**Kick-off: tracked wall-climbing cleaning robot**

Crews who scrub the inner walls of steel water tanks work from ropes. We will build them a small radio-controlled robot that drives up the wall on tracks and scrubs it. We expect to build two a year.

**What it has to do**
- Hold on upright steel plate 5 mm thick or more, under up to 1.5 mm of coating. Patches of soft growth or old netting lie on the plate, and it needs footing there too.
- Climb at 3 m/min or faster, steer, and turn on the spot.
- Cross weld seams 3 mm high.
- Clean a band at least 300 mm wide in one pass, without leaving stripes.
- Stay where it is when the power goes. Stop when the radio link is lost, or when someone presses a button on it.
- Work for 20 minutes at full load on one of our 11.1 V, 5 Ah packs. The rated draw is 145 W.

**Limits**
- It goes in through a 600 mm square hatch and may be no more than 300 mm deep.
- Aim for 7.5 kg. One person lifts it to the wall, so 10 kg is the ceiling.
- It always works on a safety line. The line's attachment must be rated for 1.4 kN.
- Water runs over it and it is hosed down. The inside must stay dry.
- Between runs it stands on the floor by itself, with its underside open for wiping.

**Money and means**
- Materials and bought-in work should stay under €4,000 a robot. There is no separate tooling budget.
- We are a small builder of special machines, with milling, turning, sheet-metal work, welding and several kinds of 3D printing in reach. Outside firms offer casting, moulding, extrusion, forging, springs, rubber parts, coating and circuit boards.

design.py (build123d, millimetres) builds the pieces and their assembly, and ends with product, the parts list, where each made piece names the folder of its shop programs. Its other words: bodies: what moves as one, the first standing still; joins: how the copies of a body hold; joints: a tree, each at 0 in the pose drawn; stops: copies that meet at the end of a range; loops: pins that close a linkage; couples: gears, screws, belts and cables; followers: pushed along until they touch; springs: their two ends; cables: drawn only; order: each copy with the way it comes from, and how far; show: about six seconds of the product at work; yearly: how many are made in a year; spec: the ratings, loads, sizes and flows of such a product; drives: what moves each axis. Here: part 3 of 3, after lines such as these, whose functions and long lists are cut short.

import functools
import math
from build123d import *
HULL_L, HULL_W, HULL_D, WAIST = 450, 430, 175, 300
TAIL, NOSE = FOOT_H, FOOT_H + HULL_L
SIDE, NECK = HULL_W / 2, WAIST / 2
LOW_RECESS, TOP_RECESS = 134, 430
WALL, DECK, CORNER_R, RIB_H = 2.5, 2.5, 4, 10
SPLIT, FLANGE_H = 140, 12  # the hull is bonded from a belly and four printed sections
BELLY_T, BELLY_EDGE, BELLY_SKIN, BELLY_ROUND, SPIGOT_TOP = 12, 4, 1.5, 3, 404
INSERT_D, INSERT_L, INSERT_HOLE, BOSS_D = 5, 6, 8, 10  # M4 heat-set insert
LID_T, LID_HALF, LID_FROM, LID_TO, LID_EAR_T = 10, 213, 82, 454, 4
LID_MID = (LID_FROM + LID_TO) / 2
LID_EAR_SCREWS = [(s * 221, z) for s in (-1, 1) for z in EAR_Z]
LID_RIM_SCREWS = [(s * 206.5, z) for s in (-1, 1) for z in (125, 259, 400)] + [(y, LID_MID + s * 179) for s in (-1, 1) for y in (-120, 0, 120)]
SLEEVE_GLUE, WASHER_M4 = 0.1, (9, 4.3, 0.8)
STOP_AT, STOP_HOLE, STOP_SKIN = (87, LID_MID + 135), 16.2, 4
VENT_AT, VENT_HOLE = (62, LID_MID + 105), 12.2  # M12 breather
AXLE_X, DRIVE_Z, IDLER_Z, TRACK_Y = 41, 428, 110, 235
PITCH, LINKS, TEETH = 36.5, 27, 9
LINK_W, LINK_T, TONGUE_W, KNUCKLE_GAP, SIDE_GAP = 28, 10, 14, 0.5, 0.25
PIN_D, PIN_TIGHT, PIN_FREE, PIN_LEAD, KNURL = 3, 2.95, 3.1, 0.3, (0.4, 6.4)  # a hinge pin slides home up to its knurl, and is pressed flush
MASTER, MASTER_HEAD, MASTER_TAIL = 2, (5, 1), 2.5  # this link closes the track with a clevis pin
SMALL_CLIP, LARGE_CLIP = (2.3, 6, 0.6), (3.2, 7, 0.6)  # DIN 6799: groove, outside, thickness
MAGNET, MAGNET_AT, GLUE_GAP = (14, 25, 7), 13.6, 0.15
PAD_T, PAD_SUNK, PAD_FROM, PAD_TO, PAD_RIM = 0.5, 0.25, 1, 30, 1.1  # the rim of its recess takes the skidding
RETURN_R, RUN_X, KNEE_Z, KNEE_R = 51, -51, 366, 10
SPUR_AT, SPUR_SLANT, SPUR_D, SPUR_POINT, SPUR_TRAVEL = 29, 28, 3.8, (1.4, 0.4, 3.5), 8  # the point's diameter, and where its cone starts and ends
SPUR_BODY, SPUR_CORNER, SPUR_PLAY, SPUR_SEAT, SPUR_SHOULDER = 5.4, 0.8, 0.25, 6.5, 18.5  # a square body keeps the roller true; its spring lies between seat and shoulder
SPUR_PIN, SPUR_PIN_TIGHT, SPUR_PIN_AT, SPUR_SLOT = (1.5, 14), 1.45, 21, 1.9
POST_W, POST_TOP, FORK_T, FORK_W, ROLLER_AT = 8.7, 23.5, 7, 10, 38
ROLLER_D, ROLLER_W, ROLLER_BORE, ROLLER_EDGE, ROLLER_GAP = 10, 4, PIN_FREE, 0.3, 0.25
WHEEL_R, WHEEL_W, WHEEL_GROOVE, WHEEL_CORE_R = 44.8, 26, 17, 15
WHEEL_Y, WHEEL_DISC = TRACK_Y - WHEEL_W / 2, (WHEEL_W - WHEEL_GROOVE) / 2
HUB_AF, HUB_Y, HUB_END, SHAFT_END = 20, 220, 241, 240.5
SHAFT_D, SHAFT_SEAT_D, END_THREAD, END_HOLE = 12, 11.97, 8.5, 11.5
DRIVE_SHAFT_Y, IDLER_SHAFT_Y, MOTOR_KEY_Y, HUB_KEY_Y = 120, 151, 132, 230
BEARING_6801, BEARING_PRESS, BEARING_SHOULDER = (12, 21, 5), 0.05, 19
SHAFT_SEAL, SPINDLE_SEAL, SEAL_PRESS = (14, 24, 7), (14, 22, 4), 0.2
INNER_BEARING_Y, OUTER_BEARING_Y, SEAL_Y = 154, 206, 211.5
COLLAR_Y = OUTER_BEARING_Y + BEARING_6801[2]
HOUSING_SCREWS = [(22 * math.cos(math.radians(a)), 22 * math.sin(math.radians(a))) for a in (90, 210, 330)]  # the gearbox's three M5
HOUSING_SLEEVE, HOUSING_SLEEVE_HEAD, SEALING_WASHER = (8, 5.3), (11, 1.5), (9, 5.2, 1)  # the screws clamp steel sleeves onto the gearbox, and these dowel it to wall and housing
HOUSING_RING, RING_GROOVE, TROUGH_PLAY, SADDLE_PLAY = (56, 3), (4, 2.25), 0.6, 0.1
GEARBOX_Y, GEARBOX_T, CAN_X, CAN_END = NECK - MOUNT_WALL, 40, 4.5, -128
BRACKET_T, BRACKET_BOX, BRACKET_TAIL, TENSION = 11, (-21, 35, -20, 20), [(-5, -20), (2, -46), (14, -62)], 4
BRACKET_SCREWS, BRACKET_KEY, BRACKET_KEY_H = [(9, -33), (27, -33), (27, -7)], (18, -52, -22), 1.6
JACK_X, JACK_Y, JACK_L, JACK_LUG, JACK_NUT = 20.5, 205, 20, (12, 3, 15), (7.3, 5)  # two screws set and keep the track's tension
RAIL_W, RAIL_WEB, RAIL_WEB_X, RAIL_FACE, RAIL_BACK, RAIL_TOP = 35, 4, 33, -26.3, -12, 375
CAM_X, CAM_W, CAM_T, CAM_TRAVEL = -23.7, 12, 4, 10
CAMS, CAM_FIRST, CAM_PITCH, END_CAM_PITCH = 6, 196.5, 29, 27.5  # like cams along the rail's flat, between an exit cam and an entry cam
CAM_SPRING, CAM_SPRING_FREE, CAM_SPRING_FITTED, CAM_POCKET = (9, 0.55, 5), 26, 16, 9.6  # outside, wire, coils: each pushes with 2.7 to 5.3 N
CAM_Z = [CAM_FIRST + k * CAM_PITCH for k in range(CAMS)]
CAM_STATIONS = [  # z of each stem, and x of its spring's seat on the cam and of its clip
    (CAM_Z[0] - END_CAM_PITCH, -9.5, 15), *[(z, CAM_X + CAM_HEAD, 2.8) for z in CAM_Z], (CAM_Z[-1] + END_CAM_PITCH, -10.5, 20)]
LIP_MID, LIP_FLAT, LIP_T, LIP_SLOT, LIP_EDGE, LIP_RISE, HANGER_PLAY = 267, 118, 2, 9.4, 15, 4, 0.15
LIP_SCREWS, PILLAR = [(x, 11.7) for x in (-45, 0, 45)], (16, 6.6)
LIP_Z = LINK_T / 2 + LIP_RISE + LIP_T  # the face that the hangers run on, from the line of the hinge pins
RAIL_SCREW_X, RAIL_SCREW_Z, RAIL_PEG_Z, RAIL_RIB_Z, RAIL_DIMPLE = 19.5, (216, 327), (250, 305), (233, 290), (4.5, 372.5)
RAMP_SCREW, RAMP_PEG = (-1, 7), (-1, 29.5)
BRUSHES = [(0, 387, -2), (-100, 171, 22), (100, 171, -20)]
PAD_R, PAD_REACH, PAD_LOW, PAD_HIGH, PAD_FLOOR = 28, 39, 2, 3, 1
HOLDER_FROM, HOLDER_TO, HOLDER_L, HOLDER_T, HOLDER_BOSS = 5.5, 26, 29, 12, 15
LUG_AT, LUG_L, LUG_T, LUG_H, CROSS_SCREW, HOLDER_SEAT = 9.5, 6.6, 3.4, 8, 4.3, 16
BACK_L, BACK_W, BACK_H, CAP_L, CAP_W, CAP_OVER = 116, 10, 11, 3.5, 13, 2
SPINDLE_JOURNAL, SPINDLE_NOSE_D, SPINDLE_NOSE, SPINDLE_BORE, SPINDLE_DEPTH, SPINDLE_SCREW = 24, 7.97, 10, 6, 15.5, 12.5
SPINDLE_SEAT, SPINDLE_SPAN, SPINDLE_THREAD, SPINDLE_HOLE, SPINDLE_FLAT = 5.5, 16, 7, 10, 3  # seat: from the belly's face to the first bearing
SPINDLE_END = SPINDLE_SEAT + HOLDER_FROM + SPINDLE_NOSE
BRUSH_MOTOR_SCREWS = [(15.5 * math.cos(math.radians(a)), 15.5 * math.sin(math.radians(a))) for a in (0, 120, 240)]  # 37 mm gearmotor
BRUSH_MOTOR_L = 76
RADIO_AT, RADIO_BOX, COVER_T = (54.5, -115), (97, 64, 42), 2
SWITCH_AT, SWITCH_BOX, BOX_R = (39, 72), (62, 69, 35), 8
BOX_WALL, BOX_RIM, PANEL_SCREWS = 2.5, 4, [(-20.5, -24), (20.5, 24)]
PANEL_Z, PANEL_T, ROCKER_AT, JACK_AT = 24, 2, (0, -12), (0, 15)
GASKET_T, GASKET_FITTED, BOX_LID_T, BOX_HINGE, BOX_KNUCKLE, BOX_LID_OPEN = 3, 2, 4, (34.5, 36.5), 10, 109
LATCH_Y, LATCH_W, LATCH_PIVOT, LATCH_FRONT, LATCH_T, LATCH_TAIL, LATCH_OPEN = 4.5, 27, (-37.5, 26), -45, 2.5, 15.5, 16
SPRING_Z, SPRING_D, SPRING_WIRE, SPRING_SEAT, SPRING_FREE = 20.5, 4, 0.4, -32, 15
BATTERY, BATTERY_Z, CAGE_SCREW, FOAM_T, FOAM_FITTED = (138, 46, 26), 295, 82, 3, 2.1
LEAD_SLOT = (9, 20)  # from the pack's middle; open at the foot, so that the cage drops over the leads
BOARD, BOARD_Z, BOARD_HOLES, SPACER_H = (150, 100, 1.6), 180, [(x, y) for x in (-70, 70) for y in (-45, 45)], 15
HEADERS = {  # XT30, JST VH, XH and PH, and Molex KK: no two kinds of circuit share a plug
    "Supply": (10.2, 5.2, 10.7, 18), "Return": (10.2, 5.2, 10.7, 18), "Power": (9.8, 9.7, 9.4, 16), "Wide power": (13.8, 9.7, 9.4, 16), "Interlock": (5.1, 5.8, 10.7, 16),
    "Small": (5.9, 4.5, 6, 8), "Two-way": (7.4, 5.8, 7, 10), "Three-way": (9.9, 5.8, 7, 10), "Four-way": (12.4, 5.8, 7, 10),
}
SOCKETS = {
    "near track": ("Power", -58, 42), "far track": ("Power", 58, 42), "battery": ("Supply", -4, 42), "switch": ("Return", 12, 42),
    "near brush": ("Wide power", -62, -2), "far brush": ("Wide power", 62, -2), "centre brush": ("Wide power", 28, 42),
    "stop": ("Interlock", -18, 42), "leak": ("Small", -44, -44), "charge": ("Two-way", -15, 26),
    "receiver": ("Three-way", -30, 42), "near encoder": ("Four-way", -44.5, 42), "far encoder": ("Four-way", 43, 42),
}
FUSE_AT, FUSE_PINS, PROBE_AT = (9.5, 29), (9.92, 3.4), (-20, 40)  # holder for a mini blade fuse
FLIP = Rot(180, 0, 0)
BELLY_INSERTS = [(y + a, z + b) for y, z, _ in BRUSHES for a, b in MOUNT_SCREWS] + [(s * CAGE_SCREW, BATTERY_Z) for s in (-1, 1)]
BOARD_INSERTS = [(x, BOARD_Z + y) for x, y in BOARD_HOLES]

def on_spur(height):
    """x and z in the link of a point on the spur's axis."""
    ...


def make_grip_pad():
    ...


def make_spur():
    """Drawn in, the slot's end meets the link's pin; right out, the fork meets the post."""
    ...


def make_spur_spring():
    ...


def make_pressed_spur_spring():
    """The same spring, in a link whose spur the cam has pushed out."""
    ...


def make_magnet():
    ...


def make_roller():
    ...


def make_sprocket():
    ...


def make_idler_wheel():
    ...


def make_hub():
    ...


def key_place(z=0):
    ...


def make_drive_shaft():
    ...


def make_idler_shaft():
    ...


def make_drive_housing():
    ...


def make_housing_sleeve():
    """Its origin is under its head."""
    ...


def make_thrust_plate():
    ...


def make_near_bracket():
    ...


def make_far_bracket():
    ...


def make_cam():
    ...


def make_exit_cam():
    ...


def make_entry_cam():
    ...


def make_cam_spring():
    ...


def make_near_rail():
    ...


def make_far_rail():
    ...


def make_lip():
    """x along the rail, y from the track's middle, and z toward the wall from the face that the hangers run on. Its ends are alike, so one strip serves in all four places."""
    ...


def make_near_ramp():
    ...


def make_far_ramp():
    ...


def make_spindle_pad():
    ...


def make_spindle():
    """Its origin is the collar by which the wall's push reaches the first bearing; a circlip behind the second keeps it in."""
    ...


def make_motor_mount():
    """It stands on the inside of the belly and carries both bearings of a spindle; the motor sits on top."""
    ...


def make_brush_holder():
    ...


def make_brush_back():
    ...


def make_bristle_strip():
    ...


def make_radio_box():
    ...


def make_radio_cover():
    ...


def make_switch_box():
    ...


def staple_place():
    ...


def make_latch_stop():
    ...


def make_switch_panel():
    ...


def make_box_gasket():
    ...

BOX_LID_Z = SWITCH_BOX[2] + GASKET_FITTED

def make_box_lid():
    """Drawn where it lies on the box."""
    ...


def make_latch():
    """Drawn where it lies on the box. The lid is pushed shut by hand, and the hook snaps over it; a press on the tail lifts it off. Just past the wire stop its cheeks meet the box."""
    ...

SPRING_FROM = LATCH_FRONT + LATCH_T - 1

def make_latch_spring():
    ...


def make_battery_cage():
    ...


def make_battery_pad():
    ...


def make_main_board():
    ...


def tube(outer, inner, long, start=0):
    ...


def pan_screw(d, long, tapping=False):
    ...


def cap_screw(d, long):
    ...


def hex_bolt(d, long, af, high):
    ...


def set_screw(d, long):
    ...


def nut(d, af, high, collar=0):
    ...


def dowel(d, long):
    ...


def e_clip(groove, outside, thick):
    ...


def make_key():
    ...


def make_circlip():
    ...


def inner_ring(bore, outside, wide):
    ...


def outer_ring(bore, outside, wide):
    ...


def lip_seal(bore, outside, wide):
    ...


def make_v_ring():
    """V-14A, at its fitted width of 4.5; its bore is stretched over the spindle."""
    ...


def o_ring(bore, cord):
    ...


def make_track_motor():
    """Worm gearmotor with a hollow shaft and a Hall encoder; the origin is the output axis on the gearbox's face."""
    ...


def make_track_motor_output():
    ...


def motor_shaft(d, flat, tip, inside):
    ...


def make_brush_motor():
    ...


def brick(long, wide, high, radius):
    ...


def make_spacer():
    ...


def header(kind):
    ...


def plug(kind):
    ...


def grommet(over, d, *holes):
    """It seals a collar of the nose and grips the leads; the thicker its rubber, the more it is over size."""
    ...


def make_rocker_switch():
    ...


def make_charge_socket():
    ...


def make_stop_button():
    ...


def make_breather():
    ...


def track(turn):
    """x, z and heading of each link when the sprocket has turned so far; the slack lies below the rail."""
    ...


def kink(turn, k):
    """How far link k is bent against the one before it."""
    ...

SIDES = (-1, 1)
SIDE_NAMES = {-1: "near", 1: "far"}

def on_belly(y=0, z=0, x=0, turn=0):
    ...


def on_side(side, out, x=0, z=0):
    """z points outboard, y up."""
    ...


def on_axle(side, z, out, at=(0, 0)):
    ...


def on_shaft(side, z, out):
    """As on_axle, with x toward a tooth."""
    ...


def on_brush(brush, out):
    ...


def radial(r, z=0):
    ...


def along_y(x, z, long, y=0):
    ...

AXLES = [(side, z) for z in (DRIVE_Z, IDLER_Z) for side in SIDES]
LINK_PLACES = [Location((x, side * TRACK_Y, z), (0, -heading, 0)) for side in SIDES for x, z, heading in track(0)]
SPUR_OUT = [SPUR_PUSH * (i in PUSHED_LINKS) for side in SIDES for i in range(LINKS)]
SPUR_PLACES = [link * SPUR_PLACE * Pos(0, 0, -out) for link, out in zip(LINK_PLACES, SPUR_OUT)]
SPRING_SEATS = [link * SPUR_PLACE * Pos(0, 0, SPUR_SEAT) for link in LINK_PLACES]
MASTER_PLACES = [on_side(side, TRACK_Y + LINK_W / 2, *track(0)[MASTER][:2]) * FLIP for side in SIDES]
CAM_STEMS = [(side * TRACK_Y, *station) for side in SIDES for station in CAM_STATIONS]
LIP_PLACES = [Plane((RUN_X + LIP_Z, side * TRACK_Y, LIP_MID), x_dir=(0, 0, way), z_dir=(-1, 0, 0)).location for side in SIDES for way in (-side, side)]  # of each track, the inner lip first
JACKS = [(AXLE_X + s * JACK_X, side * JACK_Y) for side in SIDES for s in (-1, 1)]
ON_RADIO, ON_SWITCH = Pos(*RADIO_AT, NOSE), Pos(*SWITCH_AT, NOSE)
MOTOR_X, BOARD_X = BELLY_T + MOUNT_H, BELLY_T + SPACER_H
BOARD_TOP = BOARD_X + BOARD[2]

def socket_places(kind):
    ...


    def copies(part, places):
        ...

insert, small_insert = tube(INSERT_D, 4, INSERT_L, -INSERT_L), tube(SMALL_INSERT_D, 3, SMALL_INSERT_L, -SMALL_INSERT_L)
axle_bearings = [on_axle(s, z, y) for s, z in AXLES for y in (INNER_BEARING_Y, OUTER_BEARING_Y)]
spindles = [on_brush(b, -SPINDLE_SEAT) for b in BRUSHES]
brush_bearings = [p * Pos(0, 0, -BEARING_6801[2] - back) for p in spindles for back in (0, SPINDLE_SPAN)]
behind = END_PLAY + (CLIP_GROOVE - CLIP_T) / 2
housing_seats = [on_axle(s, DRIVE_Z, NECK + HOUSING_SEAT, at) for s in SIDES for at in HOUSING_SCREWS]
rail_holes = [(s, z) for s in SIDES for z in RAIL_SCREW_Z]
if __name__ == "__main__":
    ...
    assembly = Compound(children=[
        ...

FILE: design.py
        *copies(make_magnet(), [p * Pos(MAGNET_AT, 0, PAD_SUNK + (MAGNET[2] - LINK_T) / 2) for p in LINK_PLACES]),  # Magnet
        *copies(make_grip_pad(), [p * Pos(0, 0, PAD_SUNK - LINK_T / 2 - PAD_T) for p in LINK_PLACES]),  # Grip pad
        *copies(make_spur(), SPUR_PLACES),  # Spur
        *copies(make_spur_spring(), [p for p, out in zip(SPRING_SEATS, SPUR_OUT) if not out]),  # Spur spring
        *copies(make_pressed_spur_spring(), [p for p, out in zip(SPRING_SEATS, SPUR_OUT) if out]),  # Pressed spur spring
        *copies(dowel(*SPUR_PIN), [p * along_y(*on_spur(SPUR_PIN_AT), SPUR_PIN[1]) for p in LINK_PLACES]),  # Spur pin
        *copies(make_roller(), [p * along_y(0, ROLLER_AT, ROLLER_W) for p in SPUR_PLACES]),  # Roller
        *copies(dowel(PIN_D, FORK_W), [p * along_y(0, ROLLER_AT, FORK_W) for p in SPUR_PLACES]),  # Roller pin
        on_side(-1, SIDE) * make_near_rail(),  # Near rail-1
        on_side(1, SIDE) * make_far_rail(),  # Far rail-1
        *copies(make_cam(), [along_y(0, z, 0, s * TRACK_Y) for s in SIDES for z in CAM_Z]),  # Cam
        *copies(make_exit_cam(), [along_y(0, 0, 0, s * TRACK_Y) for s in SIDES]),  # Exit cam
        *copies(make_entry_cam(), [along_y(0, 0, 0, s * TRACK_Y) for s in SIDES]),  # Entry cam
        *copies(make_cam_spring(), [on_belly(y, z, seat) for y, z, seat, _ in CAM_STEMS]),  # Cam spring
        *copies(e_clip(*LARGE_CLIP), [on_belly(y, z, clip, 180 * (y > 0)) for y, z, _, clip in CAM_STEMS]),  # Cam clip
        *copies(make_lip(), LIP_PLACES),  # Lip
        *copies(cap_screw(3, 30), [p * Pos(*at, RUN_X + LIP_Z - RAIL_BACK) * FLIP for p in LIP_PLACES for at in LIP_SCREWS]),  # Lip screw
        on_side(-1, SIDE) * make_near_ramp(),  # Near ramp-1
        on_side(1, SIDE) * make_far_ramp(),  # Far ramp-1
        *copies(insert, [on_side(s, SIDE, RAIL_SCREW_X, z) for s, z in rail_holes]),  # Rail insert
        *copies(pan_screw(4, 10), [on_side(s, SIDE + RAIL_WEB, RAIL_SCREW_X, z) for s, z in rail_holes]),  # Rail screw
        *copies(pan_screw(2.9, 13, True), [Pos(RAMP_SCREW[0], s * (SIDE + RAMP_SCREW[1]), RAIL_TOP + 5) for s in SIDES]),  # Ramp screw

        *copies(make_drive_housing(), [on_axle(s, DRIVE_Z, NECK) for s in SIDES]),  # Drive housing
        *copies(o_ring(*HOUSING_RING), [on_axle(s, DRIVE_Z, NECK + RING_GROOVE[1] / 2) for s in SIDES]),  # Housing ring
        *copies(make_housing_sleeve(), housing_seats),  # Housing sleeve
        *copies(tube(*SEALING_WASHER), [p * Pos(0, 0, HOUSING_SLEEVE_HEAD[1]) for p in housing_seats]),  # Sealing washer
        *copies(cap_screw(5, 25), [p * Pos(0, 0, HOUSING_SLEEVE_HEAD[1] + SEALING_WASHER[2]) for p in housing_seats]),  # Housing screw
        *copies(lip_seal(*SHAFT_SEAL), [on_axle(s, z, SEAL_Y + SHAFT_SEAL[2]) * FLIP for s, z in AXLES]),  # Shaft seal
        *copies(inner_ring(*BEARING_6801), axle_bearings),  # Axle bearing inner
        *copies(outer_ring(*BEARING_6801), axle_bearings),  # Axle bearing outer
        *copies(make_circlip(), [on_shaft(s, z, INNER_BEARING_Y - behind) for s, z in AXLES] + [p * Pos(0, 0, -BEARING_6801[2] - behind) * Pos(0, 0, -SPINDLE_SPAN) for p in spindles]),  # Circlip
        *copies(make_track_motor(), [on_axle(s, DRIVE_Z, GEARBOX_Y) for s in SIDES]),  # Track motor
        *copies(make_track_motor_output(), [on_shaft(s, DRIVE_Z, GEARBOX_Y) for s in SIDES]),  # Track motor output
        *copies(make_drive_shaft(), [on_shaft(s, DRIVE_Z, COLLAR_Y) for s in SIDES]),  # Drive shaft
        *copies(make_key(), [on_shaft(s, z, HUB_KEY_Y) * key_place() for s, z in AXLES] + [on_shaft(s, DRIVE_Z, MOTOR_KEY_Y) * key_place() for s in SIDES]),  # Key
        on_axle(-1, IDLER_Z, NECK) * make_near_bracket(),  # Near bracket-1
        on_axle(1, IDLER_Z, NECK) * make_far_bracket(),  # Far bracket-1
        *copies(insert, [on_axle(s, IDLER_Z, NECK, at) for s in SIDES for at in BRACKET_SCREWS]),  # Bracket insert
        *copies(tube(*WASHER_M4), [on_axle(s, IDLER_Z, NECK + BRACKET_T, at) for s in SIDES for at in BRACKET_SCREWS]),  # Bracket washer
        *copies(hex_bolt(4, 20, 7, 2.8), [on_axle(s, IDLER_Z, NECK + BRACKET_T + WASHER_M4[2], at) for s in SIDES for at in BRACKET_SCREWS]),  # Bracket bolt
        *copies(make_thrust_plate(), [Pos(AXLE_X, s * JACK_Y, LOW_RECESS) for s in SIDES]),  # Thrust plate
        *copies(nut(4, 7, 3.2, 1.8), [Pos(*at, IDLER_Z + JACK_LUG[2] - JACK_NUT[1]) for at in JACKS]),  # Jack nut
        *copies(set_screw(4, JACK_L), [Pos(*at, LOW_RECESS - JACK_L) * FLIP for at in JACKS]),  # Jack screw
        *copies(make_idler_shaft(), [on_shaft(s, IDLER_Z, COLLAR_Y) for s in SIDES]),  # Idler shaft
        *copies(make_hub(), [on_shaft(s, z, HUB_Y) for s, z in AXLES]),  # Hub
        *copies(make_sprocket(), [on_shaft(s, DRIVE_Z, WHEEL_Y) for s in SIDES]),  # Sprocket
        *copies(make_idler_wheel(), [on_shaft(s, IDLER_Z, WHEEL_Y) for s in SIDES]),  # Idler wheel
        *copies(pan_screw(4, 12), [on_shaft(s, DRIVE_Z, WHEEL_Y + WHEEL_W - 1) for s in SIDES]),  # Sprocket screw
        *copies(cap_screw(4, 10), [on_shaft(s, IDLER_Z, WHEEL_Y + WHEEL_W - 4.5) for s in SIDES]),  # Idler screw

        *copies(make_spindle_pad(), [on_brush((y, z, 0), 0) for y, z, _ in BRUSHES]),  # Spindle pad
        *copies(lip_seal(*SPINDLE_SEAL), [on_brush(b, 0) * FLIP for b in BRUSHES]),  # Spindle seal
        *copies(inner_ring(*BEARING_6801), brush_bearings),  # Spindle bearing inner
        *copies(outer_ring(*BEARING_6801), brush_bearings),  # Spindle bearing outer
        *copies(make_motor_mount(), [on_belly(y, z, BELLY_T) for y, z, _ in BRUSHES]),  # Motor mount
        *copies(make_brush_motor(), [on_belly(y, z, MOTOR_X) * FLIP for y, z, _ in BRUSHES]),  # Brush motor
        *copies(motor_shaft(SPINDLE_BORE, 2.5, 21, 8), [on_brush(b, -MOTOR_X) for b in BRUSHES]),  # Brush motor output
        *copies(cap_screw(3, 8), [on_belly(y + a, z + b, MOTOR_X - 4) * FLIP for y, z, _ in BRUSHES for a, b in BRUSH_MOTOR_SCREWS]),  # Brush motor screw
        *copies(make_spindle(), spindles),  # Spindle
        *copies(set_screw(3, 4), [p * radial(2.5 + 4, -SPINDLE_SCREW) for p in spindles]),  # Spindle set screw
        *copies(make_v_ring(), [on_brush(b, PAD_FLOOR) for b in BRUSHES]),  # V-ring

        *copies(make_brush_holder(), [on_brush(b, HOLDER_FROM) for b in BRUSHES]),  # Brush holder
        *copies(cap_screw(3, 12), [on_brush(b, HOLDER_FROM + HOLDER_SEAT) for b in BRUSHES]),  # Holder screw
        *copies(make_brush_back(), [on_brush(b, HOLDER_TO) for b in BRUSHES]),  # Brush back
        *copies(make_bristle_strip(), [on_brush(b, HOLDER_TO + BACK_H) for b in BRUSHES]),  # Bristle strip
        *copies(pan_screw(2.2, 9.5, True), [on_brush(b, HOLDER_TO - CROSS_SCREW) * Pos(0, s * LUG_AT) * radial(HOLDER_T / 2 - 2) for b in BRUSHES for s in SIDES]),  # Cross screw

        ON_RADIO * make_radio_box(),  # Radio box-1
        ON_RADIO * Pos(0, 0, RADIO_BOX[2]) * make_radio_cover(),  # Radio cover-1
        ON_RADIO * Pos(-26, 0, BOX_WALL) * brick(26, 40, 14, 2),  # Receiver-1
        ON_SWITCH * make_switch_box(),  # Switch box-1
        ON_SWITCH * Pos(0, 0, PANEL_Z) * make_switch_panel(),  # Switch panel-1
        *copies(pan_screw(2.9, 9.5, True), [ON_SWITCH * Pos(*at, PANEL_Z + PANEL_T) for at in PANEL_SCREWS]),  # Panel screw
        ON_RADIO * grommet(1.5, 2.5, (0, 0)),  # Radio grommet-1
        ON_SWITCH * Pos(ROCKER_AT) * grommet(1, 3, (-3.5, 0), (3.5, 0)),  # Switch grommet-1
        ON_SWITCH * Pos(JACK_AT) * grommet(1, 1.8, (-2, 0), (2, 0)),  # Charge grommet-1
        ON_SWITCH * Pos(*ROCKER_AT, PANEL_Z + PANEL_T) * make_rocker_switch(),  # Main switch-1
        ON_SWITCH * Pos(*JACK_AT, PANEL_Z + PANEL_T) * make_charge_socket(),  # Charge socket-1
        ON_SWITCH * Pos(*JACK_AT, PANEL_Z) * FLIP * nut(8, 10, 2),  # Socket nut-1
        ON_SWITCH * Pos(0, 0, BOX_LID_Z - GASKET_T) * make_box_gasket(),  # Box gasket-1
        ON_SWITCH * make_box_lid(),  # Box lid-1
        ON_SWITCH * along_y(*BOX_HINGE, 50) * dowel(2, 50),  # Box hinge pin-1
        ON_SWITCH * make_latch(),  # Latch-1
        ON_SWITCH * along_y(*LATCH_PIVOT, 26, LATCH_Y) * dowel(2, 26),  # Latch pin-1
        ON_SWITCH * Pos(0, LATCH_Y) * radial(SPRING_FROM, SPRING_Z) * make_latch_spring(),  # Latch spring-1
        ON_SWITCH * staple_place() * make_latch_stop(),  # Latch stop-1

        on_belly(0, BATTERY_Z, BELLY_T) * brick(*BATTERY, 3),  # Battery-1
        on_belly(0, BATTERY_Z, BELLY_T) * make_battery_cage(),  # Battery cage-1
        on_belly(0, BATTERY_Z, BELLY_T + BATTERY[2] + FOAM_FITTED - FOAM_T) * make_battery_pad(),  # Battery pad-1
        *copies(small_insert, [on_belly(y, z, BELLY_T) for y, z in BOARD_INSERTS]),  # Board insert
        *copies(make_spacer(), [on_belly(y, z, BELLY_T) for y, z in BOARD_INSERTS]),  # Board spacer
        on_belly(0, BOARD_Z, BOARD_X) * make_main_board(),  # Main board-1
        *copies(pan_screw(3, 6), [on_belly(y, z, BOARD_TOP) for y, z in BOARD_INSERTS]),  # Board screw
        *copies(header("Supply"), socket_places("Supply")),  # Supply socket
        *copies(plug("Supply"), socket_places("Supply")),  # Supply plug
        *copies(header("Return"), socket_places("Return")),  # Return socket
        *copies(plug("Return"), socket_places("Return")),  # Return plug
        *copies(header("Power"), socket_places("Power")),  # Power socket
        *copies(plug("Power"), socket_places("Power")),  # Power plug
        *copies(header("Wide power"), socket_places("Wide power")),  # Wide power socket
        *copies(plug("Wide power"), socket_places("Wide power")),  # Wide power plug
        *copies(header("Interlock"), socket_places("Interlock")),  # Interlock socket
        *copies(plug("Interlock"), socket_places("Interlock")),  # Interlock plug
        *copies(header("Small"), socket_places("Small")),  # Small socket
        *copies(plug("Small"), socket_places("Small")),  # Small plug
        *copies(header("Two-way"), socket_places("Two-way")),  # Two-way socket
        *copies(plug("Two-way"), socket_places("Two-way")),  # Two-way plug
        *copies(header("Three-way"), socket_places("Three-way")),  # Three-way socket
        *copies(plug("Three-way"), socket_places("Three-way")),  # Three-way plug
        *copies(header("Four-way"), socket_places("Four-way")),  # Four-way socket
        *copies(plug("Four-way"), socket_places("Four-way")),  # Four-way plug
        Pos(PROBE_AT[1], PROBE_AT[0], TAIL + WALL) * brick(30, 14, 5, 1),  # Leak probe-1
        on_belly(*STOP_AT, HULL_D + LID_T) * make_stop_button(),  # Stop button-1
        on_belly(*STOP_AT, HULL_D + LID_T - STOP_SKIN) * FLIP * nut(16, 19, 3),  # Button nut-1
        on_belly(*VENT_AT, HULL_D + LID_T) * make_breather(),  # Breather-1
        on_belly(*VENT_AT, HULL_D + LID_T - STOP_SKIN) * FLIP * nut(12, 17, 4),  # Breather nut-1
    ])


# ---------------------------------------------------------------- the product

WHITE, YELLOW, BLACK, STEEL = "#f0eee8 plastic", "#e3a83c plastic", "black plastic", "stainless steel"
WHITE_RUBBER = "#f0eee8 rubber"
TRACK_MOTOR = "worm gear motor 12 V 40 W, 500:1, 12 rpm, 10 N m at 3.4 A, 16 N m at 5.5 A peak, self-locking, hollow shaft 12 with keyway, with Hall encoder"
BRUSH_MOTOR = "37 mm gear motor with centre shaft, 12 V 24 W, 30:1, 200 rpm, 0.5 N m at 2 A, 5.5 A peak when stalled"


def made(name, material, finish, **more):
    return {name: {"folder": name.lower().replace(" ", "_"), "material": material, "finish": finish, **more}}


def bought(name, what, finish=STEEL, **more):
    return {name: {"bought": what, "finish": finish, **more}}


def thread(d, pitch, start, end, at=(0, 0), male=False):
    return {"male": male, "d": d, "pitch": pitch, "from": [*at, start], "to": [*at, end]}


def cross_thread(d, pitch, outside, bore, z, side):
    return {"male": False, "d": d, "pitch": pitch, "from": [*(v * outside / 2 for v in side), z], "to": [*(v * bore / 2 for v in side), z]}


def named(piece, *numbers):
    return [f"{piece}-{k}" for k in numbers]


def run(piece, count, lot=0):
    """The copies of one lot, where a piece comes in lots of so many."""
    return named(piece, *range(lot * count + 1, (lot + 1) * count + 1))


def put(copies, way=None, travel=0, **more):
    step = {"put": [copies] if isinstance(copies, str) else copies, **more}
    return step | {"from": list(way), "travel": travel} if way else step


def group(name, *steps):
    return {"group": name, "steps": list(steps)}


def heading(place, *way):
    return tuple((place * Pos(*way)).position - place.position)


def back(way):
    return tuple(-v for v in way)


def from_hatch(way, travel):
    """The way to a place under the nose, from its place outward."""
    return [[v * travel for v in way], [0, 0, -40], [HULL_D + 20, 0, 0]]


INSIDE, OUTSIDE, ABOVE, BELOW = (1, 0, 0), (-1, 0, 0), (0, 0, 1), (0, 0, -1)

pieces = {
    **made("Belly", "ABS", WHITE), **made("Lid", "ABS", WHITE),
    **{k: v for name in ("Hull tail", "Hull nose", "Near side", "Far side", "Foot", "Link", "Spur", "Cam", "Exit cam", "Entry cam", "Near rail", "Far rail", "Sprocket", "Idler wheel", "Motor mount", "Battery cage")
       for k, v in made(name, "PA12", WHITE).items()},
    **made("Near ramp", "PA12", "#8d8c5c plastic"), **made("Far ramp", "PA12", "#8d8c5c plastic"),
    **made("Near bracket", "PA12", BLACK), **made("Far bracket", "PA12", BLACK), **made("Drive housing", "PA12", "#858b90 plastic"),
    **made("Brush back", "PA12", "#1473bd plastic"),
    **{k: v for name in ("Spindle pad", "Brush holder", "Radio box", "Switch box", "Box lid", "Latch") for k, v in made(name, "PETG", YELLOW).items()},
    **made("Grip pad", "rubber NBR", WHITE_RUBBER),  # 90 Shore A, so that it skids in a turn
    **made("Box gasket", "foam", "#f0eee8 foam"),  # closed-cell EPDM
    **made("Battery pad", "foam", "dark grey foam"), **made("Radio cover", "acrylic", "#dfe3e3 plastic"), **made("Switch panel", "ABS", BLACK),
    **made("Roller", "brass C360", "brass"), **made("Hub", "aluminium 6061-T6", "aluminium"), **made("Idler shaft", "aluminium 6061-T6", "aluminium"),
    **made("Lip", "stainless spring steel 301", "#f0eee8 paint"), **made("Thrust plate", "stainless steel 304", STEEL),
    **{k: v for name in ("Drive shaft", "Spindle", "Housing sleeve", "Lid sleeve") for k, v in made(name, "stainless steel 303", STEEL).items()},
    **{k: v for name in ("Latch spring", "Spur spring", "Pressed spur spring", "Cam spring") for k, v in made(name, "stainless steel 304", STEEL).items()},
    **made("Latch stop", "stainless spring steel 301", STEEL), **made("Main board", "FR4", "green"),

    **{f"{name} insert": {"bought": "INSERT M4x6"} for name in ("Belly", "Rail", "Bracket")},
    **bought("Lid insert", "headed knurled heat-set insert M4 x 6, head 8", "brass", material="brass C360", threads=[thread(4, 0.7, 0, -INSERT_L)]),
    "Board insert": {"bought": "INSERT M3x6"}, "Drain insert": {"bought": "INSERT M6x10"},
    **{name: {"bought": what, "finish": STEEL, "material": "stainless steel 304"} for name, what in {
        "Lid screw": "ISO7045 M4x10", "Rail screw": "ISO7045 M4x10", "Housing screw": "ISO4762 M5x25", "Sprocket screw": "ISO7045 M4x12", "Lip screw": "ISO4762 M3x30",
        "Board screw": "ISO7045 M3x6", "Belly screw": "ISO4762 M4x10", "Idler screw": "ISO4762 M4x10", "Brush motor screw": "ISO4762 M3x8",
        "Holder screw": "ISO4762 M3x12 with nylon patch", "Bracket bolt": "ISO4017 M4x20", "Bracket washer": "ISO7089 M4", "Jack screw": f"ISO4026 M4x{JACK_L}", "Jack nut": "ISO10511 M4",
        "Spindle set screw": "ISO4026 M3x4", "Panel screw": "TAPPING 2.9x9.5", "Ramp screw": "TAPPING 2.9x13", "Cross screw": "TAPPING 2.2x9.5", "Eye nut": "ISO7040 M8", "Eye washer": "ISO 7093 large washer M8",
        "Hinge pin": f"knurled hinge pin {PIN_D} x {LINK_W}, straight knurl 6 long at one end", "Master pin": f"clevis pin {PIN_D} h11 x {LINK_W}, grooved for an E-clip",
        "Roller pin": f"ISO2338 {PIN_D}x{FORK_W}", "Spur pin": "ISO2338 {}x{}".format(*SPUR_PIN), "Lid washer": "ISO7089 M4",
        "Key": "DIN 6885 A parallel key 4 x 4 x 18", "Box hinge pin": "ISO2338 2x50", "Latch pin": "ISO2338 2x26",
        **{f"{name} bearing {ring}": "BEARING 6801" for name in ("Axle", "Spindle") for ring in ("inner", "outer")}}.items()},
    **bought("Master clip", f"DIN6799 {SMALL_CLIP[0]}", material="stainless spring steel 301", flexible=True),
    **bought("Cam clip", f"DIN6799 {LARGE_CLIP[0]}", material="stainless spring steel 301", flexible=True),
    **bought("Circlip", "DIN 471 circlip 12 x 1", material="stainless spring steel 301", flexible=True),
    **bought("Magnet", "neodymium Halbach magnet 25 x 14 x 7 of three N52 blocks, epoxy coated, 117 N on steel across 0.7 of pad and paint, 59 N across 2", BLACK, material="neodymium", grams=18.4),
    **{f"{name} grommet": {"bought": f"slit sealing insert NBR {size}", "finish": "black rubber", "material": "rubber NBR"}
       for name, size in {"Radio": "14.5 x 7 for one lead of 2.5", "Switch": "14 x 7 for two leads of 3", "Charge": "14 x 7 for two leads of 1.8"}.items()},
    **bought("Lid cord", "closed-cell silicone sponge cord 5 mm, spliced to a ring", "black rubber", material="foam"),
    **bought("Housing ring", "ORING 56x3", "black rubber"),
    **bought("Sealing washer", "DIN 7603 A copper sealing ring 5 x 9 x 1", "copper", material="copper"),
    **bought("Shaft seal", "twin-lip shaft seal 14 x 24 x 7 NBR", "black rubber", material="rubber NBR"),
    **bought("Spindle seal", "twin-lip shaft seal 14 x 22 x 4 NBR", "black rubber", material="rubber NBR"),
    **bought("V-ring", "V-ring seal V-14A NBR", "black rubber", material="rubber NBR"),
    **bought("Bristle strip", "tufted nylon brush strip, two rows of soft 0.2 filament, cut to 108", BLACK, material="PA6", grams=9),
    **bought("Track motor", TRACK_MOTOR, "zinc steel", grams=530, threads=[thread(5, 0.8, 0, -12, at) for at in HOUSING_SCREWS]),
    **bought("Track motor output", TRACK_MOTOR, "steel", grams=60),
    **bought("Brush motor", BRUSH_MOTOR, "zinc steel", grams=235, threads=[thread(3, 0.5, 0, -6, at) for at in BRUSH_MOTOR_SCREWS]),
    **bought("Brush motor output", BRUSH_MOTOR, "steel", grams=10),
    **bought("Battery", "lithium polymer battery 3S 11.1 V 5 Ah, with 25 A protection board, balancer and thermistor", "blue plastic", grams=380),
    **bought("Receiver", "2.4 GHz radio receiver 5 V 0.2 W, serial output, with failsafe", BLACK, grams=15),
    **bought("Main switch", "sealed rocker switch 21 x 15, 12 V 20 A", BLACK, grams=5),
    **bought("Charge socket", "JACK 5.5x2.1", BLACK),
    **bought("Socket nut", "panel nut M8 x 1", "nickel", material="brass C360", threads=[thread(8, 1, 0, 2)]),
    **bought("Stop button", "latching mushroom stop button 16 mm IP67, normally closed, 24 V 3 A", "red plastic", grams=16, threads=[thread(16, 1, 0, -14, male=True)]),
    **bought("Button nut", "panel nut M16 x 1", "nickel", material="brass C360", threads=[thread(16, 1, 0, 3)]),
    **bought("Leak probe", "two-wire water leak probe 5 V, self-adhesive", BLACK, grams=4),
    **bought("Breather", "screw-in pressure vent M12 x 1.5 with ePTFE membrane and O-ring, IP68", BLACK, material="PA6", threads=[thread(12, 1.5, 0, -10, male=True)]),
    **bought("Breather nut", "lock nut M12 x 1.5", BLACK, material="PA6", threads=[thread(12, 1.5, 0, 4)]),
    **bought("Safety eye", "eye bolt M8 x 22, working load 1.4 kN", material="stainless steel 316", threads=[thread(8, 1.25, 0, -22, male=True)]),
    **bought("Drain plug", "nylon sealing plug M6 with captive O-ring", BLACK, material="PA6", threads=[thread(6, 1, 0, -8, male=True)]),
    **bought("Board spacer", "hexagon spacer M3 x 15, male and female", "brass", material="brass C360", threads=[thread(3, 0.5, 0, -6, male=True), thread(3, 0.5, SPACER_H, SPACER_H - 7)]),
    **{f"{kind} {half}": {"bought": f"{series} {sold_as}", "finish": "white plastic", "material": "PA6"}
       for kind, series in {"Supply": "XT30 connector 2-way 15 A, 30 A peak, pins on the board,", "Return": "XT30 connector 2-way 15 A, 30 A peak, sleeves on the board,",
                            "Power": "JST VH 2-way 10 A", "Wide power": "JST VH 3-way 10 A", "Interlock": "Molex KK 254 2-way 4 A", "Small": "JST PH 2-way 2 A",
                            "Two-way": "JST XH 2-way 3 A", "Three-way": "JST XH 3-way 3 A", "Four-way": "JST XH 4-way 3 A"}.items()
       for half, sold_as in (("socket", "header"), ("plug", "keyed plug"))},
}
for name in ("Drive shaft", "Idler shaft"):
    pieces[name]["threads"] = [thread(4, 0.7, SHAFT_END - COLLAR_Y, SHAFT_END - COLLAR_Y - END_THREAD)]
pieces["Spindle"]["threads"] = [thread(3, 0.5, SPINDLE_END, SPINDLE_END - SPINDLE_THREAD), cross_thread(3, 0.5, SHAFT_D, SPINDLE_BORE, -SPINDLE_SCREW, (1, 0))]
pieces["Lip"]["threads"] = [thread(3, 0.5, 0, LIP_T, at) for at in LIP_SCREWS]

bodies = {"hull": ["Belly-1"]}
joints, loops, couples, drives, followers, stops, springs = [], [], [], [], [], [], []
SECTIONS = ["Hull tail-1", "Hull nose-1", "Near side-1", "Far side-1"]
joins = [["Belly-1", section, "glue"] for section in SECTIONS] + [[a, b, "glue"] for a in SECTIONS[:2] for b in SECTIONS[2:]]
joins += [[f"Foot-{k + 1}", on, "glue"] for k, on in enumerate([SECTIONS[0], SECTIONS[0], *SECTIONS[2:]])]
joins += [[f"Lid insert-{k + 1}", SECTIONS[(z > LID_MID) if abs(y) < SPLIT else 2 + (y > 0)], "press"] for k, (y, z) in enumerate(LID_EAR_SCREWS + LID_RIM_SCREWS)]
joins += [[name, "Belly-1", "press"] for name in run("Belly insert", len(BELLY_INSERTS)) + run("Board insert", 4)] + [["Drain insert-1", "Hull tail-1", "press"]]

order = [
    put("Belly-1"), put(run("Belly insert", len(BELLY_INSERTS)) + run("Board insert", 4), INSIDE, 20),
    put(SECTIONS[:2], INSIDE, 30), put("Near side-1", (0, -1, 0), 90), put("Far side-1", (0, 1, 0), 90),
    put(run("Foot", 4), BELOW, 20), put(run("Lid insert", 16), INSIDE, 20), put("Drain insert-1", BELOW, 20), put("Drain plug-1", BELOW, 20),
    put("Safety eye-1", ABOVE, 30), put("Eye washer-1", path=from_hatch(BELOW, 20)), put("Eye nut-1", path=from_hatch(BELOW, 20)),
]

# Axles, rails and tracks
for k, side in enumerate(SIDES):
    n, name, out = k + 1, SIDE_NAMES[side], (0, side, 0)
    wall, rail, ramp, bracket = (f"{name.title()} {piece}-1" for piece in ("side", "rail", "ramp", "bracket"))
    drive_inner, drive_outer, idler_inner, idler_outer = (run(f"Axle bearing {ring}", 2, lot) for lot in (k, k + 2) for ring in ("inner", "outer"))
    bodies[f"{name} sprocket"] = [f"{piece}-{n}" for piece in ("Track motor output", "Drive shaft", "Circlip", "Key", "Hub", "Sprocket", "Sprocket screw")] + [f"Key-{n + 4}"] + drive_inner
    bodies[f"{name} idler"] = [f"{piece}-{n}" for piece in ("Idler shaft", "Idler wheel", "Idler screw")] + [f"{piece}-{n + 2}" for piece in ("Circlip", "Key", "Hub")] + idler_inner
    joints += [{"name": f"{name} {what}", "type": "hinge", "on": "hull", "moves": f"{name} {what}", "at": [AXLE_X, side * TRACK_Y, z], "axis": [0, -1, 0]}
               for what, z in (("sprocket", DRIVE_Z), ("idler", IDLER_Z))]
    drives.append({"joint": f"{name} sprocket", "by": [f"Track motor-{n}", f"Track motor output-{n}"], "rated": 10, "peak": 16, "speed": 72, "brake": True})  # the brake is the worm
    couples.append({"follows": f"{name} idler", "drive": f"{name} sprocket", "between": [f"Idler wheel-{n}", f"Sprocket-{n}"], "belt": f"Link-{k * LINKS + 2}"})
    joins += [[a, b, "press"] for b, held in (
        (wall, run("Rail insert", 2, k) + run("Bracket insert", 3, k)), (f"Drive housing-{n}", drive_outer + [f"Shaft seal-{n}"]), (bracket, idler_outer + [f"Shaft seal-{n + 2}"]),
        (f"Drive shaft-{n}", drive_inner), (f"Idler shaft-{n}", idler_inner)) for a in held]
    joins += [[sleeve, f"Drive housing-{n}", "glue"] for sleeve in run("Housing sleeve", 3, k)]
    cams = [f"Exit cam-{n}", *run("Cam", CAMS, k), f"Entry cam-{n}"]
    cam_springs, cam_clips, cam_steps = run("Cam spring", len(cams), k), run("Cam clip", len(cams), k), []
    for i, (cam, spring, clip, (z, seat, clip_x)) in enumerate(zip(cams, cam_springs, cam_clips, CAM_STATIONS)):
        body, axis_at = f"{name} cam {i + 1}", [side * TRACK_Y, z]
        bodies[body] = [cam, clip]
        joins.append([clip, cam, "snap"])
        joints.append({"name": body, "type": "slide", "on": "hull", "moves": body, "at": [(seat + CAM_TRAVEL + clip_x) / 2, *axis_at], "axis": list(INSIDE), "range": [0, CAM_TRAVEL]})
        stops += [{"joint": body, "at": at, "between": [copy, rail]} for at, copy in ((0, clip), (CAM_TRAVEL, cam))]
        springs.append({"copy": spring, "from": ["hull", [seat + CAM_SPRING_FITTED, *axis_at]], "to": [body, [seat, *axis_at]]})
        cam_steps += [put(cam, OUTSIDE, 60), put(clip, out, 20)]
    joins += [[f"Thrust plate-{n}", wall, "glue"], [f"Circlip-{n}", f"Drive shaft-{n}", "snap"], [f"Circlip-{n + 2}", f"Idler shaft-{n}", "snap"]]
    drive_flat, idler_flat = (heading(on_shaft(side, z, 0), 1, 0, 0) for z in (DRIVE_Z, IDLER_Z))
    order += [
        put(run("Rail insert", 2, k) + run("Bracket insert", 3, k), out, 80), put(f"Thrust plate-{n}", BELOW, 110),
        group(f"{name} housing", put(f"Drive housing-{n}"), put(run("Housing sleeve", 3, k), out, 80), put([drive_inner[0], drive_outer[0]], back(out), 30), put([drive_inner[1], drive_outer[1]], out, 25),
              put(f"Drive shaft-{n}", out, 110), put(f"Circlip-{n}", back(out), 45), put(f"Shaft seal-{n}", out, 40),
              put(named("Key", n, n + 4), drive_flat, 10), put(f"Housing ring-{n}", back(out), 40)),
        put(f"@{name} housing", out, 120), put([f"Track motor-{n}", f"Track motor output-{n}"], path=from_hatch(back(out), 30)),
        put(run("Sealing washer", 3, k), out, 70), put(run("Housing screw", 3, k), out, 90),
        group(f"{name} idler unit", put(bracket), put([idler_inner[0], idler_outer[0]], back(out), 25), put([idler_inner[1], idler_outer[1]], out, 25),
              put(f"Idler shaft-{n}", out, 80), put(f"Circlip-{n + 2}", back(out), 15), put(f"Shaft seal-{n + 2}", out, 40), put(f"Key-{n + 2}", idler_flat, 10),
              put(run("Jack nut", 2, k), ABOVE, 30)),
        put(f"@{name} idler unit", out, 80), put(run("Bracket washer", 3, k), out, 90), put(run("Bracket bolt", 3, k), out, 110), put(run("Jack screw", 2, k), BELOW, 110),
        put([f"Hub-{n}", f"Hub-{n + 2}"], out, 30),
        group(f"{name} guide", put(rail), put(ramp, ABOVE, 40), put(f"Ramp screw-{n}", ABOVE, 50),
              put(cam_springs, OUTSIDE, 45), *cam_steps),
    ]
    bench, fitted, spur_joints = {}, [], []
    for i, (x, z, _) in enumerate(track(0)):
        m, body, spur = k * LINKS + i + 1, f"{name} link {i + 1}", f"{name} spur {i + 1}"
        place, seat, spur_place, pushed = LINK_PLACES[m - 1], SPRING_SEATS[m - 1], SPUR_PLACES[m - 1], SPUR_OUT[m - 1]
        tread, inward, across = heading(place, 0, 0, -1), heading(seat, 0, 0, 1), (0, -1, 0)
        spring = f"{'Pressed spur' if pushed else 'Spur'} spring-{SPUR_OUT[:m].count(pushed)}"
        pin = f"Master pin-{n}" if i == MASTER else f"Hinge pin-{m - k - (i > MASTER)}"
        bodies[body] = [f"{piece}-{m}" for piece in ("Link", "Spur pin", "Magnet", "Grip pad")] + [pin, spring] + [f"Master clip-{n}"] * (i == MASTER)
        bodies[spur] = [f"{piece}-{m}" for piece in ("Spur", "Roller pin", "Roller")]
        joins += [[f"{piece}-{m}", f"Link-{m}", how] for piece, how in (("Spur pin", "press"), ("Magnet", "glue"), ("Grip pad", "glue"))] + [[f"Roller pin-{m}", f"Spur-{m}", "press"]]
        joins.append([f"Master clip-{n}", pin, "snap"] if i == MASTER else [pin, f"Link-{m}", "press"])
        order += [group(spur, put(f"Spur-{m}"), put(f"Roller-{m}", inward, 15), put(f"Roller pin-{m}", across, 15)),
                  group(body, put(f"Link-{m}"), put(spring, inward, 20), put(f"@{spur}", inward, 35), put(f"Spur pin-{m}", across, 25))]
        way_in = [heading(place, 0, 0, -14), heading(place, 8, 0, -6), heading(place, 0, 0, -30)] if i == MASTER - 1 else [heading(place, 0, 0, -40)]
        bench[i] = [put(f"@{body}", path=way_in)] + [put(pin, back(out), 35)] * (i != MASTER)
        fitted += [put(f"Magnet-{m}", tread, 12), put(f"Grip pad-{m}", path=[heading(place, 0, 0, -0.4), heading(place, -8, 0, -10)])]
        if i:
            joints.append({"name": f"{name} hinge {i + 1}", "type": "hinge", "on": f"{name} link {i}", "moves": body, "at": [x, side * TRACK_Y, z], "axis": [0, -1, 0],
                           "range": [-10 - kink(0, i), 45 - kink(0, i)], "limp": True})
        else:
            joints.append({"name": f"{name} track", "type": "hinge", "on": "hull", "moves": body, "at": [AXLE_X, side * TRACK_Y, DRIVE_Z], "axis": [0, -1, 0], "range": [-30, 100], "limp": True})
            loops.append({"between": [f"{name} link {LINKS}", body], "at": [x, side * TRACK_Y, z], "axis": [0, 1, 0]})
        ends = [-pushed, SPUR_TRAVEL - pushed]
        spur_joints.append({"name": spur, "type": "slide", "on": body, "moves": spur, "at": list((seat * Pos(0, 0, SPUR_SHOULDER - SPUR_SEAT)).position), "axis": list(back(inward)), "range": ends})
        stops += [{"joint": spur, "at": at, "between": [f"Spur-{m}", f"{piece}-{m}"]} for at, piece in zip(ends, ("Spur pin", "Link"))]
        springs.append({"copy": spring, "from": [body, list(seat.position)], "to": [spur, list((spur_place * Pos(0, 0, SPUR_SHOULDER)).position)]})
        followers.append({"joint": spur, "between": [f"Roller-{m}", *cams], "toward": -1})
    joints += spur_joints
    # The track is built flat on the bench, round its guide and its wheels, which stand on two pegs. It has no magnets yet, and each link is pinned as it is laid, with the bench as the anvil.
    # The master pin closes it, and the whole slides onto the hubs. The jack screws draw it taut and are then backed off by 2.5, so that links can lie flat on both sides of a seam.
    # The magnets go in last, one at a time. With the master pin drawn, at the corner recess, the track runs out between the lips.
    order += [
        group(f"{name} track", put(f"@{name} guide"), put(f"Sprocket-{n}", (1, 0, 1), 50), put(f"Idler wheel-{n}", out, 40), *(step for i in range(LINKS) for step in bench[(MASTER + i) % LINKS]),
              put(f"Master pin-{n}", out, 35), put(f"Master clip-{n}", back(heading(MASTER_PLACES[k], 1, 0, 0)), 10),
              put(f"Lip-{2 * k + 1}", back(out), 30), put(f"Lip-{2 * k + 2}", out, 30), put(run("Lip screw", 6, k), INSIDE, 58)),
        put(f"@{name} track", out, 50), put([f"Sprocket screw-{n}", f"Idler screw-{n}"], out, 25), put(run("Rail screw", 2, k), out, 50), *fitted,
    ]

# Brush units
for k, brush in enumerate(BRUSHES):
    n, name, across = k + 1, ("centre brush", "near brush", "far brush")[k], heading(on_brush(brush, 0), 1, 0, 0)
    inner, outer, clip = run("Spindle bearing inner", 2, k), run("Spindle bearing outer", 2, k), f"Circlip-{len(AXLES) + n}"
    turning = ("Brush motor output", "Spindle", "Spindle set screw", "V-ring", "Brush holder", "Holder screw", "Brush back", "Bristle strip")
    bodies[name] = [f"{piece}-{n}" for piece in turning] + run("Cross screw", 2, k) + inner + [clip]
    joints.append({"name": name, "type": "hinge", "on": "hull", "moves": name, "at": [0, *brush[:2]], "axis": [1, 0, 0]})
    drives.append({"joint": name, "by": [f"Brush motor-{n}", f"Brush motor output-{n}"], "rated": 0.5, "peak": 1.0, "speed": 1200})
    joins += [[f"{a}-{n}", f"{b}-{n}", how] for a, b, how in (("V-ring", "Spindle", "press"), ("Bristle strip", "Brush back", "glue"))]
    joins += [[f"{a}-{n}", "Belly-1", how] for a, how in (("Spindle seal", "press"), ("Spindle pad", "glue"))]
    joins += [[ring, f"Spindle-{n}", "press"] for ring in inner] + [[ring, f"Motor mount-{n}", "press"] for ring in outer] + [[clip, f"Spindle-{n}", "snap"]]
    # The first bearing is pressed onto the bare spindle by its inner ring, and then into the mount by its outer ring.
    # The second is pressed by both rings at once, with the spindle's nose and the mount on a stepped anvil, so no force goes through the balls.
    order += [
        put(f"Spindle seal-{n}", OUTSIDE, 20), put(f"Spindle pad-{n}", OUTSIDE, 20),
        group(f"{name} spindle", put(f"Spindle-{n}"), put([inner[0], outer[0]], INSIDE, 30)),
        group(f"{name} unit", put(f"Motor mount-{n}"), put(f"@{name} spindle", OUTSIDE, 35), put([inner[1], outer[1]], INSIDE, 25), put(clip, INSIDE, 20),
              put([f"Brush motor-{n}", f"Brush motor output-{n}"], INSIDE, 30), put(run("Brush motor screw", 3, k), OUTSIDE, 45), put(f"Spindle set screw-{n}", across, 30)),
        put(f"@{name} unit", INSIDE, 220), put(run("Belly screw", 4, k), INSIDE, 180),
        put(f"V-ring-{n}", OUTSIDE, 25), put(f"Brush holder-{n}", OUTSIDE, 25), put(f"Holder screw-{n}", OUTSIDE, 25),
        put(f"Brush back-{n}", OUTSIDE, 20), put(run("Cross screw", 2, k), across, 15), put(f"Bristle strip-{n}", OUTSIDE, 15),
    ]

# Boxes, electrics and lid
bodies |= {"box lid": ["Box lid-1", "Box gasket-1"], "latch": ["Latch-1"]}
box_x, box_y = SWITCH_AT
joints += [
    {"name": "latch", "type": "hinge", "on": "hull", "moves": "latch", "at": [box_x + LATCH_PIVOT[0], box_y + LATCH_Y, NOSE + LATCH_PIVOT[1]], "axis": [0, -1, 0], "range": [0, LATCH_OPEN]},
    {"name": "box lid", "type": "hinge", "on": "hull", "moves": "box lid", "at": [box_x + BOX_HINGE[0], box_y, NOSE + BOX_HINGE[1]], "axis": [0, 1, 0], "range": [0, BOX_LID_OPEN],
     "after": {"latch": LATCH_OPEN}, "holds_by": "hand"},
]
KINDS = {kind: len(socket_places(kind)) for kind in HEADERS}
sockets, plugs = ([name for kind, count in KINDS.items() for name in run(f"{kind} {half}", count)] for half in ("socket", "plug"))
joins += [[f"{a}-1", f"{b}-1", how] for a, b, how in (
    ("Radio box", "Hull nose", "glue"), ("Radio cover", "Radio box", "glue"), ("Receiver", "Radio box", "glue"), ("Switch box", "Hull nose", "glue"),
    ("Radio grommet", "Hull nose", "press"), ("Switch grommet", "Hull nose", "press"), ("Charge grommet", "Hull nose", "press"),
    ("Main switch", "Switch panel", "press"), ("Box gasket", "Box lid", "glue"), ("Box hinge pin", "Switch box", "glue"), ("Latch pin", "Switch box", "glue"),
    ("Latch stop", "Switch box", "glue"), ("Battery pad", "Battery cage", "glue"), ("Leak probe", "Hull tail", "glue"), ("Safety eye", "Hull nose", "glue"))]
joins += [[sleeve, "Lid-1", "glue"] for sleeve in run("Lid sleeve", 16)] + [["Lid cord-1", "Lid-1", "glue"]]
joins += [[socket, "Main board-1", "solder"] for socket in sockets] + [[a, b, "press"] for a, b in zip(plugs, sockets)]
order += [
    put(["Radio grommet-1", "Switch grommet-1", "Charge grommet-1"], ABOVE, 15), put(["Radio box-1", "Switch box-1"], ABOVE, 20), put("Receiver-1", ABOVE, 50), put("Radio cover-1", ABOVE, 15),
    group("panel", put("Switch panel-1"), put(["Main switch-1", "Charge socket-1"], ABOVE, 25), put("Socket nut-1", BELOW, 20)), put("@panel", ABOVE, 40), put(run("Panel screw", 2), ABOVE, 25),
    group("box lid", put("Box lid-1"), put("Box gasket-1", BELOW, 15)), put("@box lid", ABOVE, 20), put("Box hinge pin-1", (0, 1, 0), 60),
    put("Latch stop-1", heading(staple_place(), -1, 0, 0), 20), put("Latch spring-1", OUTSIDE, 15), put("Latch-1", OUTSIDE, 20), put("Latch pin-1", (0, 1, 0), 40),
    put("Leak probe-1", path=[[0, 0, 90], [170, 0, 0]]), put("Battery-1", INSIDE, 180),
    group("cage", put("Battery cage-1"), put("Battery pad-1", OUTSIDE, 40)), put("@cage", INSIDE, 180), put(named("Belly screw", 13, 14), INSIDE, 180),
    put(run("Board spacer", 4), INSIDE, 180), group("board", put("Main board-1"), put(sockets, INSIDE, 15)), put("@board", INSIDE, 170),
    put(run("Board screw", 4), INSIDE, 170), put(plugs, INSIDE, 170),
    group("lid", put("Lid-1"), put(run("Lid sleeve", 16), INSIDE, 15), put("Lid cord-1", OUTSIDE, 15), put(["Stop button-1", "Breather-1"], INSIDE, 40), put(["Button nut-1", "Breather nut-1"], OUTSIDE, 35)),
    put("@lid", INSIDE, 40), put(run("Lid washer", 16), INSIDE, 15), put(run("Lid screw", 16), INSIDE, 25),
]


def cable(d, colour, *corners):
    """A lead inside the hull, laid through these corners with round bends."""
    corners, through = [Vector(c) for c in corners], []
    for k, (a, b) in enumerate(zip(corners, corners[1:])):
        way, reach = (b - a).normalized(), min(5 * d, (b - a).length / 2 - 0.5)
        through += [["hull", tuple(spot), tuple(way)] for spot in (a + way * reach * (k > 0), b - way * reach * (k < len(corners) - 2))]
    return [{"d": d, "finish": f"{colour} rubber", "through": through}]


def into(socket, shift=0, height=70):
    """The last two corners of a lead that ends in a plug on the board."""
    kind, y, z = SOCKETS[socket]
    return (height, y + shift, BOARD_Z + z), (BOARD_TOP + HEADERS[kind][3], y + shift, BOARD_Z + z)


# Supply rails
#   Battery, 11.1 V, 25 A: pack > "battery" plug > "switch" plug > main switch > fuse F1, 15 A; 1.5 mm2.
#   Charging, 12.6 V, 2 A: socket > "charge" plug, 0.33 mm2 > fuse F2, 3 A > a diode, which keeps the socket dead > pack.
#   Motors, 11.1 V, 13 A rated; the controller holds their sum to 20 A: F1 > relay K1, 35 A. The coil is fed through the stop button ("stop" plug), and switched by the controller.
#     The button also fills the rail's capacitors through 100 ohm, and K1 closes only once the rail is within 1 V of the pack.
#     As a second channel it shuts buffer U8 between the controller and all five drives, and the controller reads it. A rail that stays live with the button pressed shows a welded K1, and bars a restart.
#   Logic, 5 V, 0.5 A: F1 > regulator U5.
# Loads
#   Track motors, 3.4 A rated and held to 5.5 A: bridges Q2 to Q9 on drivers U1 and U3, with dead time at each gate, and shunt amplifiers U2 and U4 > "near track" and "far track", 0.75 mm2. Their worms brake them.
#   Brush motors, 2 A rated and 5.5 A stalled: resettable fuses F3 to F5, 2.6 A > "centre brush", "near brush" and "far brush", 0.75 mm2 > switches Q10 to Q12, each on a shunt.
#     Converter U7 reads the shunts, and the controller stops a brush that takes over 3.5 A.
#   Encoders, 5 V: "near encoder" and "far encoder" > controller A1, 4 x 0.25 mm2.
#   Receiver, 5 V: "receiver" > A1's serial input, 3 x 0.25 mm2. Leak probe: "leak" > an analogue input.
#   Tilt sensor U6 is on the board, and so is a thermistor, by which the controller stops the brushes when the hull's air passes 50 C.
#     U6 and U7 run on 3.3 V; Q14 and Q15 shift their bus to the controller's 5 V.
cables = []
CAGE_TOP, MOTOR_TAIL, TERMINALS = BELLY_T + BATTERY[2] + FOAM_FITTED + 6, DRIVE_Z + CAN_END, MOTOR_X + BRUSH_MOTOR_L + 2
for s, colour in ((-1, "red"), (1, "black")):
    rocker = (box_x + ROCKER_AT[0] + 3.5 * s, box_y + ROCKER_AT[1])
    jack = (box_x + JACK_AT[0] + 2 * s, box_y + JACK_AT[1])
    lead = BATTERY_Z - sum(LEAD_SLOT) / 2 + 2.5 * s
    cables += cable(3, colour, (28, -BATTERY[0] / 2, lead), (28, -95 - 4 * s, lead), (64 + 4 * s, -95 - 4 * s, 268), (84 + 4 * s, -4 + 2 * s, 255), *into("battery", 2 * s, 84 + 4 * s))
    cables += cable(3, "red", (*rocker, NOSE + PANEL_Z + PANEL_T - 15), (*rocker, 445), (CAGE_TOP, 31 + 2 * s, 375), (CAGE_TOP, 31 + 2 * s, 262), (72, 12 + 2 * s, 252), *into("switch", 2 * s, 72))
    cables += cable(1.8, colour, (*jack, NOSE + PANEL_Z + PANEL_T - 13), (*jack, 440), (CAGE_TOP + 14, 55 + 2 * s, 372), (CAGE_TOP, 24.3 + 1.2 * s, 342),
                    (CAGE_TOP, 24.3 + 1.2 * s, 262), (102, -6 + 1.25 * s, 243), *into("charge", 1.25 * s, 102))
    y, z, _ = BRUSHES[0]
    cables += cable(2, colour, (TERMINALS, y + 13 * s, z), (TERMINALS + 22, y + 13 * s, z), (TERMINALS + 22, 18 + 2 * s, 350), (CAGE_TOP, 18 + 2 * s, 350), (CAGE_TOP, 18 + 2 * s, 262),
                    (60, 28 + 4 * s, 250), *into("centre brush", 4 * s, 60))
    cables += cable(1.5, "yellow", (HULL_D + LID_T - 28, STOP_AT[0] + 3 * s, STOP_AT[1]), (135, STOP_AT[0] + 3 * s, STOP_AT[1]), (140, 70 + 3 * s, 320), (140, -60, 290 + 3 * s), (115, -70 + 3 * s, 255),
                    *into("stop", 1.25 * s, 115))
    cables += cable(1.5, colour, (PROBE_AT[1], PROBE_AT[0] + 2 * s, TAIL + WALL + 5), (PROBE_AT[1], PROBE_AT[0] + 2 * s, 75), (56, -44 + s, 105), *into("leak", s, 56))
    for side, (y, z, _) in zip(SIDES, BRUSHES[1:]):
        name, can = SIDE_NAMES[side], (AXLE_X - side * CAN_X, side * (GEARBOX_Y - GEARBOX_T / 2))
        cables += cable(2, colour, (TERMINALS, y + 13 * s, z), (TERMINALS + 22, y + 13 * s, z), *into(f"{name} brush", 4 * s, TERMINALS + 22))
        cables += cable(2, colour, (can[0] - 6, can[1] + 2 * s, MOTOR_TAIL), (can[0] - 6, can[1] + 2 * s, 262), (66, side * 58 + 2 * s, 248), *into(f"{name} track", 2 * s, 66))
for side in SIDES:
    name, can = SIDE_NAMES[side], (AXLE_X - side * CAN_X + 6, side * (GEARBOX_Y - GEARBOX_T / 2))
    cables += cable(3.5, "grey", (*can, MOTOR_TAIL), (*can, 285), (96, side * 44, 262), *into(f"{name} encoder", 0, 96))
cables += cable(2.5, "grey", (RADIO_AT[0] - 13, RADIO_AT[1], NOSE + 13), (*RADIO_AT, NOSE + 13), (*RADIO_AT, 467), (CAGE_TOP + 6, -75, 465), (CAGE_TOP, -30, 390), (CAGE_TOP, -30, 262), (62, -30, 250), *into("receiver", 0, 62))

SLACK_HINGES = (11, 14)


def pose(near, far, brush):
    move = {"centre brush": brush, "near brush": brush, "far brush": -brush}
    for name, turn in (("near", near), ("far", far)):
        move |= {f"{name} sprocket": turn, f"{name} track": turn}
        move |= {f"{name} hinge {i + 1}": round(kink(turn, i) - kink(0, i), 2) for i in range(1, LINKS) if i not in SLACK_HINGES}
    return move


STRIDE, CLIMB, SPIN = 4, 76, 20
UP, ROUND = range(STRIDE, CLIMB + 1, STRIDE), range(STRIDE, SPIN + 1, STRIDE)
WORK = ([(t, t) for t in UP] + [(CLIMB + t, CLIMB - t) for t in ROUND]
        + [(CLIMB + SPIN - t, CLIMB - SPIN + t) for t in ROUND] + [(CLIMB - t, CLIMB - t) for t in UP])
show = [{"move": {"latch": LATCH_OPEN}, "seconds": 0.2}, {"move": {"box lid": 100}, "seconds": 0.5}, {"move": {"box lid": 0}, "seconds": 0.5}, {"move": {"latch": 0}, "seconds": 0.2}]
show += [{"move": pose(near, far, 75 * (k + 1)), "seconds": 0.1, "steady": True} for k, (near, far) in enumerate(WORK)]

product = {
    "name": "Tracked wall-climbing cleaning robot",
    "yearly": 2,
    "pieces": pieces,
    "bodies": bodies,
    "joins": joins,
    "joints": joints,
    "loops": loops,
    "couples": couples,
    "drives": drives,
    "followers": followers,
    "stops": stops + [{"joint": "latch", "at": LATCH_OPEN, "between": ["Latch-1", "Latch stop-1"]}, {"joint": "latch", "at": 0, "between": ["Latch-1", "Switch box-1"]},
              {"joint": "box lid", "at": BOX_LID_OPEN, "between": ["Box lid-1", "Switch box-1"]}],
    "springs": springs + [{"copy": "Latch spring-1", "from": ["hull", [box_x + SPRING_SEAT, box_y + LATCH_Y, NOSE + SPRING_Z]], "to": ["latch", [box_x + SPRING_FROM, box_y + LATCH_Y, NOSE + SPRING_Z]]}],
    "cables": cables,
    "order": order,
    "show": show,
    "spec": {"grams": 7500, "volts": 11.1, "watts": 145,
             "loads": [{"joint": drive["joint"], "newton_metres": drive["rated"]} for drive in drives]
             + [{"on": "Safety eye-1", "newtons": 1400, "way": list(ABOVE)}]},  # a fall into half a metre of slack
}
